Hi, we need a 2 inch sanitary clamp to male NPT adapter. Food, dairy and pilot-plant customers keep buying tanks, pumps and filter housings with female 2 inch NPT ports, while their lines are clamp tubing with a 47.5 mm bore. The threaded end goes in once with tape and stays. The clamp end comes apart for every clean. It must take standard 64 mm clamp ware (2 inch, ISO 2852 pattern), and the clamps reach 11 mm back from the sealing face. I want the full tube bore right through, with no step.

The adapter itself should hold 40 bar at room temperature and pass a water test at 1.5 times that, whatever the customer's clamp is good for. It sees hot caustic and acid, ethanol, some bleach that gets rinsed off, and steam at 121 °C. Wetted faces Ra 0.8 µm or better. Fitters put up to 150 N m on it, and their biggest wrench is 2 1/2 inch. A second wrench braces the port, so leave at least 15 mm between the port and whatever the first one grips. Keep it under 75 mm long and 0.65 kg, because some ports are on light filter housings.

We'll sell about 3,000 a year, in a few lots. The maker is a CNC turning and milling shop. They have no face-grooving inserts for their lathe, and no forging or casting of their own.

# The design

## What the two joints demand

The standards fix both ends. I choose what lies between them, and the material.

- **Pressure.** The clamp joint seals at the gasket's bead, on a 56.5 mm circle. At 40 bar the end force is 4.0 MPa × 2,507 mm² = 10.0 kN. The clamp holds it on the back of the flange, so the flange tries to roll and bends the metal behind it.
- **Torque.** 150 N m passes from the wrench to the thread. The clamp end carries none of it.
- **Room.** The clamp needs 11 mm behind the sealing face. The bracing wrench needs 15 mm in front of the port, after the thread has gone in.
- **Cleaning.** Bare metal must stand bleach, acid, caustic and steam.

## One piece or a welded pair

| Option | Result at these limits | Verdict |
|---|---|---|
| Clamp ferrule welded to a schedule 40 pipe nipple | Pipe bore is 52.5 mm against 47.5 mm: a 2.5 mm step all round, plus a weld to polish inside | Loses on the bore |
| Forged blank, then machined | Every face still needs cutting, and the dies serve only 3,000 a year | Loses |
| One piece from solid bar | The bore alone turns 120 cm³, nearly 1 kg, into chips | Loses |
| One piece from 70 × 45 mm hollow bar | Opening 45 to 47.5 mm removes 12 cm³; no seam | Chosen |

## Holding the flange from rolling

The flange is standard: 64 mm diameter, a 2.85 mm rim and a 20 degree conical back. Two such cones turn 1 mm of radial clamp closure into 2 × tan 20° = 0.73 mm of axial closure on the gasket.

The neck behind it is my choice. At the tube's own outside diameter, 50.8 mm, its wall would be 1.65 mm. I make it 53 mm, for a 2.75 mm wall. The clamp's force acts 4.7 mm out from the middle of that wall, at the middle of the cone. As a plain strip taking the whole moment, the 53 mm neck would see 63.5 N/mm × 4.7 mm ÷ (2.75²/6) = about 240 MPa. With the force on the same spot, now 5.2 mm out, the thin neck would see about 750 MPa. The real figure is lower, because the flange is a closed ring and resists rolling. I estimate about 100 MPa of tension and bending together at 40 bar, half of 316's 205 MPa yield. No sum shows that yet, and the strip figure is above yield even without the clamp's preload. Flange and neck have to be calculated together as ring and shell, preload included, before release. The neck is still to be tested, too.

The neck can't grow much further. With its R2 fillet, the true cone runs in to 55.6 mm diameter, just inside the gasket's circle. A 54 mm neck would end the cone at 56.6 mm, outside that circle.

## A gasket groove without a face-grooving insert

The groove is 1.6 mm deep on the 56.5 mm circle, with flanks at 46 degrees included to centre the bead. The shop can cut it with a stub carbide bar of 1.2 mm nose radius, one flank at a time. At the standard 2.95 mm mouth, the two R1.2 root corners use up the whole floor and leave the tool no freedom. I open the mouth to 3.1 mm, which leaves about 0.15 mm of flat floor. The price is a little play for the bead.

## Where the wrench grips

The grip must be wider than the 60.33 mm shank and no wider than a 2 1/2 inch (63.5 mm) wrench.

| Option | Result | Verdict |
|---|---|---|
| Hexagon from 70 mm bar | At 69.5 mm over corners it is only 60.2 mm across flats, less than the shank | Impossible |
| Hexagon, 63.5 mm across flats | 73.3 mm over corners, so larger bar, and six flats to mill | Loses, though it lets the wrench re-engage every 60 degrees |
| Round collar with two flats | Wrench re-engages only every half turn | Loses |
| Round collar with four flats | Fits 70 mm bar, re-engages every quarter turn, and keeps round faces for the lathe's jaws | Chosen |

The collar is 69.5 mm in diameter and 16 mm long. Each flat stands 1.585 mm above the shank. That just holds the shank's R0.8 fillet and the R0.75 round on the collar's edge.

After the rounds, each flat is 26.5 mm wide and 14.5 mm long. If the wrench bears on opposite halves with pressure rising to the edge, the force is 150 N m ÷ 17.7 mm = 8.5 kN. Over 13.25 × 14.5 mm that is 44 MPa on average and about 90 MPa at the edge, well below yield.

Running the collar's section on to the thread would add 65 g, for about 0.66 kg in all. It would also leave only about 11 mm to the port. So the collar stops at 29 mm from the sealing face, and a plain shank follows.

## The thread and its wall

The thread is 2-11.5 NPT: 2.209 mm pitch, 60 degrees, taper 1 in 16. Five turns bring it hand tight and about two more with the wrench wedge it, so 7 × 2.209 = 15.5 mm goes into the port. Behind the lead chamfer, the crests keep their full height to 15.9 mm from the nose. Beyond that the shank's diameter cuts them off.

The thread fades into the shank in 0.7 of a turn, without a relief groove. A 45 degree lead chamfer starts at 55.8 mm diameter, just under the 55.9 mm root, so the first turn has no raised start to catch. The wall under the first root is 4.2 mm. Hoop stress there is 4.0 × 47.5 ÷ (2 × 4.2) = 23 MPa. The neck's thinner wall sees 35 MPa.

## Material and process

| Piece | Material | Process | What it asks of the shape |
|---|---|---|---|
| Body, 1 off | Stainless steel 316, polished and passivated | Turned from hollow bar, flats milled, clamp end turned last | Collar just under bar size; neck open to a grooving blade; plain shank for the thread's run-out; no blind pockets |

I take 316 over 304 because its molybdenum resists pitting by the chlorides in bleach. There is no weld, so the low-carbon grade isn't needed.

The cutting order follows from what can be held:

1. Jaws grip 11 mm of raw bar at the future clamp end. The thread end, shank and collar are turned.
2. The four flats are milled with the part held on the same raw bar.
3. Soft jaws grip the collar, clear of the thread. Face, groove, flange, neck and bore are cut in one chucking, so the groove is concentric with the bore.
4. Each piece is polished singly, since tumbling would knock the sealing face and the crests. Then it is passivated and washed.

## What the customer adds, and in what order

Nothing is bought in for the adapter. Gasket, opposite ferrule, clamp and thread tape come from the customer's usual supplier. The taped thread goes in first, because the whole body has to turn. Then the gasket is seated, the ferrule brought up and the clamp closed.

## Check against the brief

| Target | Verdict |
|---|---|
| 64 mm clamp ware | Met: standard flange and cone; groove mouth 0.15 mm wider |
| 11 mm for the clamp | Met: collar starts at 13 mm |
| Female 2 inch NPT port | Met by size; ring gauge on each lot |
| 47.5 mm bore, no step | Met: straight through, 0.2 mm edge breaks at the mouths |
| 40 bar, and 60 bar water test | Not shown, and to be tested; I set the body's rating at 60 ÷ 1.5 = 40 bar, where the neck's estimate is about 100 MPa. At 60 bar that becomes 150 MPa, and 240 MPa at the fillet, over the 205 MPa yield |
| 150 N m, 2 1/2 inch wrench | Flats met: 63.5 mm across, about 90 MPa at the edge. The thread wedged at full torque is to be tested |
| 15 mm to the port | Met: 38.5 − 15.5 = 23 mm; 20.8 mm even at eight turns |
| Under 75 mm | Met: 67.5 mm |
| Under 0.65 kg | Met: 75 cm³ × 7.9 g/cm³ = 0.59 kg |
| Cleaning agents, steam at 121 °C | Met by 316 at usual dairy strengths of caustic and of nitric or phosphoric acid, with bleach rinsed off; not shown for the thread's crevice, where bleach can stay. Hydrochloric acid would attack it, so the buyer must name any other acid |
| Ra 0.8 µm | To be tested on each lot |
| 3,000 a year, shop's tooling | Met: bar stock, no dies, no face-grooving insert |

Weak spots:

- The thread leaves a crevice, so only the clamp end is a hygienic joint. Product and bleach can lodge there, and this joint stays shut at every clean. The buyer has yet to say whether the customers' hygiene rules allow that; if not, the port itself must change.
- An ordinary wing-nut clamp is rated below the body. Using the full 40 bar takes a bolted high-pressure clamp.
- I estimate about 160 MPa at the surface of the neck's fillet at 40 bar, so it may yield locally in the 60 bar test. If the calculation confirms this, the body needs a stronger stainless steel, as the neck can hardly grow. The sealing face should be measured for set after the test.

design.py (build123d, millimetres) builds the pieces and their assembly, and ends with product, the parts list, where each made piece names the folder of its shop programs. Its other words: bodies: what moves as one, the first standing still; order: each copy with the way it comes from, and how far; stands: false if it is held, hung or bolted down; mounted: what a wall, door or bench holds; part_of: the larger machine; yearly: how many are made in a year; spec: the ratings, loads, sizes and flows of such a product.

FILE: design.py
from math import atan, ceil, cos, degrees, radians, tan

from build123d import *


MATERIAL = "stainless steel 316"
RATED_BAR = 40  # the body at 21 C; clamp and gasket set the rating of the joint

LENGTH = 67.5
BORE_D = 47.5  # as 2 in sanitary tube
EDGE = 0.2  # break on the bore's mouths

# Clamp end: tri-clamp 64 (2 in, ISO 2852)
FLANGE_D = 64
RIM = 2.85
RIM_R = 0.3
BACK_ANGLE = 20
GASKET_D = 56.5  # circle of the groove for the gasket's bead
GROOVE_DEPTH = 1.6
GROOVE_R = 1.2  # at its root
GROOVE_ANGLE = 46  # between its flanks, which centre the bead
LIP_R = 0.5
GROOVE_WIDTH = 3.1  # 0.15 over the standard's, as room for the turning tool
GROOVE_FLOOR = GROOVE_WIDTH - 2 * GROOVE_DEPTH * tan(radians(GROOVE_ANGLE / 2))
NECK_D = 53
NECK_R = 2  # leaves the clamp a true cone to inside the gasket's circle
NECK_FROM = RIM + (FLANGE_D - NECK_D) / 2 * tan(radians(BACK_ANGLE))

# Wrench collar: round, with four flats for a 2 1/2 in wrench
COLLAR_D = 69.5
COLLAR_FROM = 13
COLLAR_TO = 29
COLLAR_R = 0.75  # all round both ends, flats included
FLATS = 63.5
FLAT_BLEND_R = 4
SHANK_R = 0.8

# Threaded end: 2-11.5 NPT (ASME B1.20.1), right hand
PIPE_D = 60.33
PITCH = 2.209
TAPER = 1 / 16  # on the diameter
PITCH_D = 57.63  # at the nose
THREAD_ANGLE = 60
THREAD_FLAT = 0.12  # of crest and root; the standard allows 0.08 to 0.15
THREAD_LENGTH = 26.88  # with the run-out
RUN_OUT = 0.7 * PITCH
NOSE_D = 55.8  # the lead chamfer starts under the thread's root
FLANK = tan(radians(THREAD_ANGLE / 2))
THREAD_DEPTH = (PITCH / 2 - THREAD_FLAT) / FLANK
THREAD_END = LENGTH - THREAD_LENGTH
TAPER_FROM = LENGTH - (PIPE_D - PITCH_D - THREAD_DEPTH) / TAPER
CHAMFER = (PITCH_D + THREAD_DEPTH - NOSE_D) / (2 - TAPER)  # 45 degrees, up to the crests

AXIS_Z = FLANGE_D / 2
FLAT_AT = [(COLLAR_FROM + COLLAR_TO) / 2, -FLATS / 2, AXIS_Z]  # where hand and wrench grip
THREAD_AT = [TAPER_FROM, -PIPE_D / 2, AXIS_Z]
GROOVE_AT = [0, -GASKET_D / 2, AXIS_Z]
RIM_AT = [RIM / 2, -FLANGE_D / 2, AXIS_Z]
HAND_TIGHT = 5 * 360  # degrees into the port
WRENCH_TIGHT = 7 * 360


def root_d(z):
    """Diameter of the thread's root at z."""
    return PITCH_D - THREAD_DEPTH + (LENGTH - z) * TAPER


def thread_path():
    """The thread's root: from the shank through the run-out, then turn by turn down the taper."""
    turns = [THREAD_END + RUN_OUT + i * PITCH for i in range(ceil((THREAD_LENGTH - RUN_OUT) / PITCH) + 1)]
    stations = [(THREAD_END, PIPE_D)] + [(z, root_d(z)) for z in turns]
    edges = []
    for (z0, d0), (z1, d1) in zip(stations, stations[1:]):
        cone = atan((d1 - d0) / 2 / (z1 - z0))
        turn = Edge.make_helix(PITCH / cos(cone), z1 - z0, d0 / 2, center=(0, 0, z0), angle=degrees(cone))
        edges.append(turn.rotate(Axis.Z, (z0 - THREAD_END) / PITCH * 360))
    return Wire(edges)


def make_body():
    """Along z, with the sealing face at z = 0."""
    corners = [  # radius, z, fillet
        (BORE_D / 2, 0, 0),
        ((GASKET_D - GROOVE_WIDTH) / 2, 0, LIP_R),
        ((GASKET_D - GROOVE_FLOOR) / 2, GROOVE_DEPTH, GROOVE_R),
        ((GASKET_D + GROOVE_FLOOR) / 2, GROOVE_DEPTH, GROOVE_R),
        ((GASKET_D + GROOVE_WIDTH) / 2, 0, LIP_R),
        (FLANGE_D / 2, 0, RIM_R),
        (FLANGE_D / 2, RIM, RIM_R),
        (NECK_D / 2, NECK_FROM, NECK_R),
        (NECK_D / 2, COLLAR_FROM, NECK_R),
        (COLLAR_D / 2, COLLAR_FROM, 0),
        (COLLAR_D / 2, COLLAR_TO, 0),
        (PIPE_D / 2, COLLAR_TO, SHANK_R),
        (PIPE_D / 2, TAPER_FROM, 0),
        (NOSE_D / 2 + CHAMFER, LENGTH - CHAMFER, 0),
        (NOSE_D / 2, LENGTH, 0),
        (BORE_D / 2, LENGTH, 0),
    ]
    with BuildPart() as body:
        # Turned outline, with the gasket groove
        with BuildSketch(Plane.XZ) as outline:
            Polygon(*[(r, z) for r, z, _ in corners], align=None)
            for r, z, radius in corners:
                if radius:
                    fillet(outline.vertices().sort_by_distance((r, z, 0))[0], radius)
            chamfer(outline.vertices().group_by(Axis.X)[0], EDGE)
        revolve(axis=Axis.Z)

        # Wrench flats, blended into the collar
        with BuildSketch(Plane.XY.offset(COLLAR_FROM)):
            Circle(COLLAR_D)
            with BuildSketch(mode=Mode.SUBTRACT) as collar:
                Circle(COLLAR_D / 2)
                Rectangle(FLATS, FLATS, mode=Mode.INTERSECT)
                fillet(collar.vertices(), FLAT_BLEND_R)
        extrude(amount=COLLAR_TO - COLLAR_FROM, mode=Mode.SUBTRACT)
        shoulders = body.faces().filter_by(Plane.XY).filter_by_position(Axis.Z, COLLAR_FROM - 1, COLLAR_TO + 1)
        fillet([edge for face in shoulders for edge in face.outer_wire().edges()], COLLAR_R)

        # Taper thread
        with BuildSketch(Plane.XZ):
            root, height = THREAD_FLAT / 2, THREAD_DEPTH + 0.1
            mouth = root + height * FLANK
            with Locations((PIPE_D / 2, THREAD_END)):
                Polygon((0, -root), (height, -mouth), (height, mouth), (0, root), align=None)
        sweep(path=thread_path(), is_frenet=True, mode=Mode.SUBTRACT)
    return body.part


if __name__ == "__main__":
    assembly = Compound(children=[
        Location((0, 0, AXIS_Z), (0, 90, -90)) * make_body(),  # Body-1
    ])

product = {
    "name": "Sanitary clamp to male NPT adapter, 2 x 2 in",
    "yearly": 3000,
    "pieces": {
        "Body": {"folder": "body", "material": MATERIAL, "finish": "polished stainless steel",
                 "threads": [{"male": True, "d": PIPE_D, "pitch": PITCH, "from": [0, 0, LENGTH], "to": [0, 0, THREAD_END]}]},
    },
    "bodies": {"body": ["Body-1"]},
    "order": [{"put": ["Body-1"]}],
    "stands": False,
    "mounted": ["Body-1"],  # in use it is screwed into the port of a tank, pump or valve
    "part_of": "hygienic pipe line",
    "spec": {
        "size": [LENGTH, FLANGE_D, FLANGE_D],
        "grams": 590,
        "mates": [["Body-1", "tri-clamp 64"], ["Body-1", "2 NPT"]],
        "wetted": ["Body-1"],
        "meets": ["water", "ethanol", "bleach", "autoclave"],
        "range_c": [-40, 150],  # with an EPDM gasket; the pressure rating falls with heat and is given at 21 C only
        "bar": RATED_BAR,
        "loads": [{"in": "Body-1", "bar": RATED_BAR}],
        "flows": [{"of": "water", "bar": RATED_BAR, "in": [1, 0, AXIS_Z], "out": [LENGTH - 1, 0, AXIS_Z], "bore": BORE_D}],
        # Port, gasket, ferrule and clamp are sold separately. Turning acts are in degrees and N mm, the others in mm and N.
        # Acts on tape, gasket and wing nut are placed where these bear on the body
        "acts": [
            {"act": "lift", "mate": "bench", "from": 0, "to": 50, "grip": "Body-1", "at": FLAT_AT,
             "by": ["weight"], "curve": [[0, 0], [1, 5.8], [50, 5.8]], "source": "worked"},
            {"act": "wind on thread tape", "mate": "PTFE tape", "from": 0, "to": 2 * 360, "grip": "the tape", "at": THREAD_AT,
             "hold": "Body-1", "by": ["stretch of the tape"], "curve": [[0, 0], [90, 90], [720, 90]],
             "source": "turns from a fitting guide, torque estimated"},
            {"act": "screw in hand tight", "mate": "2 NPT port", "from": 0, "to": HAND_TIGHT, "grip": "Body-1", "at": FLAT_AT,
             "hold": "the port", "by": ["thread tape", "flank friction"],
             "curve": [[0, 50], [360, 200], [HAND_TIGHT - 360, 800], [HAND_TIGHT, 3000]],
             "source": "turns from the NPT table, torque estimated"},
            {"act": "tighten with a wrench", "mate": "2 NPT port", "from": HAND_TIGHT, "to": WRENCH_TIGHT, "grip": "Body-1", "at": FLAT_AT,
             "hold": "the port, with a second wrench", "by": ["taper wedging in the port", "thread tape"],
             "curve": [[HAND_TIGHT, 3000], [HAND_TIGHT + 360, 60000], [WRENCH_TIGHT, 150000]],
             "source": "turns from a fitting guide, torque estimated"},
            {"act": "seat the gasket", "mate": "tri-clamp 64 gasket", "from": 0, "to": GROOVE_DEPTH, "grip": "the gasket", "at": GROOVE_AT,
             "hold": "Body-1", "by": ["the gasket's bead in its groove"], "curve": [[0, 0], [1.2, 1], [GROOVE_DEPTH, 5]], "source": "estimated"},
            {"act": "close the clamp by its wing nut", "mate": "tri-clamp 64 clamp", "from": 0, "to": 4 * 360, "grip": "the wing nut", "at": RIM_AT,
             "hold": "Body-1", "by": ["gasket squeezed by the flange cones", "nut friction"],
             "curve": [[0, 20], [1080, 50], [1350, 800], [1440, 2800]], "source": "end torque from a maker's guide, the rest estimated"},
            {"act": "open the clamp by its wing nut", "mate": "tri-clamp 64 clamp", "from": 4 * 360, "to": 0, "grip": "the wing nut", "at": RIM_AT,
             "hold": "Body-1", "by": ["nut friction"],
             "curve": [[1440, 2000], [1350, 400], [1080, 50], [0, 20]], "source": "estimated"},
            {"act": "pick out the gasket", "mate": "tri-clamp 64 gasket", "from": GROOVE_DEPTH, "to": 0, "grip": "the gasket", "at": GROOVE_AT,
             "hold": "Body-1", "by": ["adhesion of the rubber"], "curve": [[GROOVE_DEPTH, 5], [1.2, 1], [0, 0]], "source": "estimated"},
            {"act": "unscrew", "mate": "2 NPT port", "from": WRENCH_TIGHT, "to": 0, "grip": "Body-1", "at": FLAT_AT,
             "hold": "the port, with a second wrench", "by": ["taper wedging in the port", "flank friction"],
             "curve": [[WRENCH_TIGHT, 120000], [HAND_TIGHT + 360, 45000], [HAND_TIGHT, 2000], [0, 50]], "source": "estimated"},
        ],
    },
}
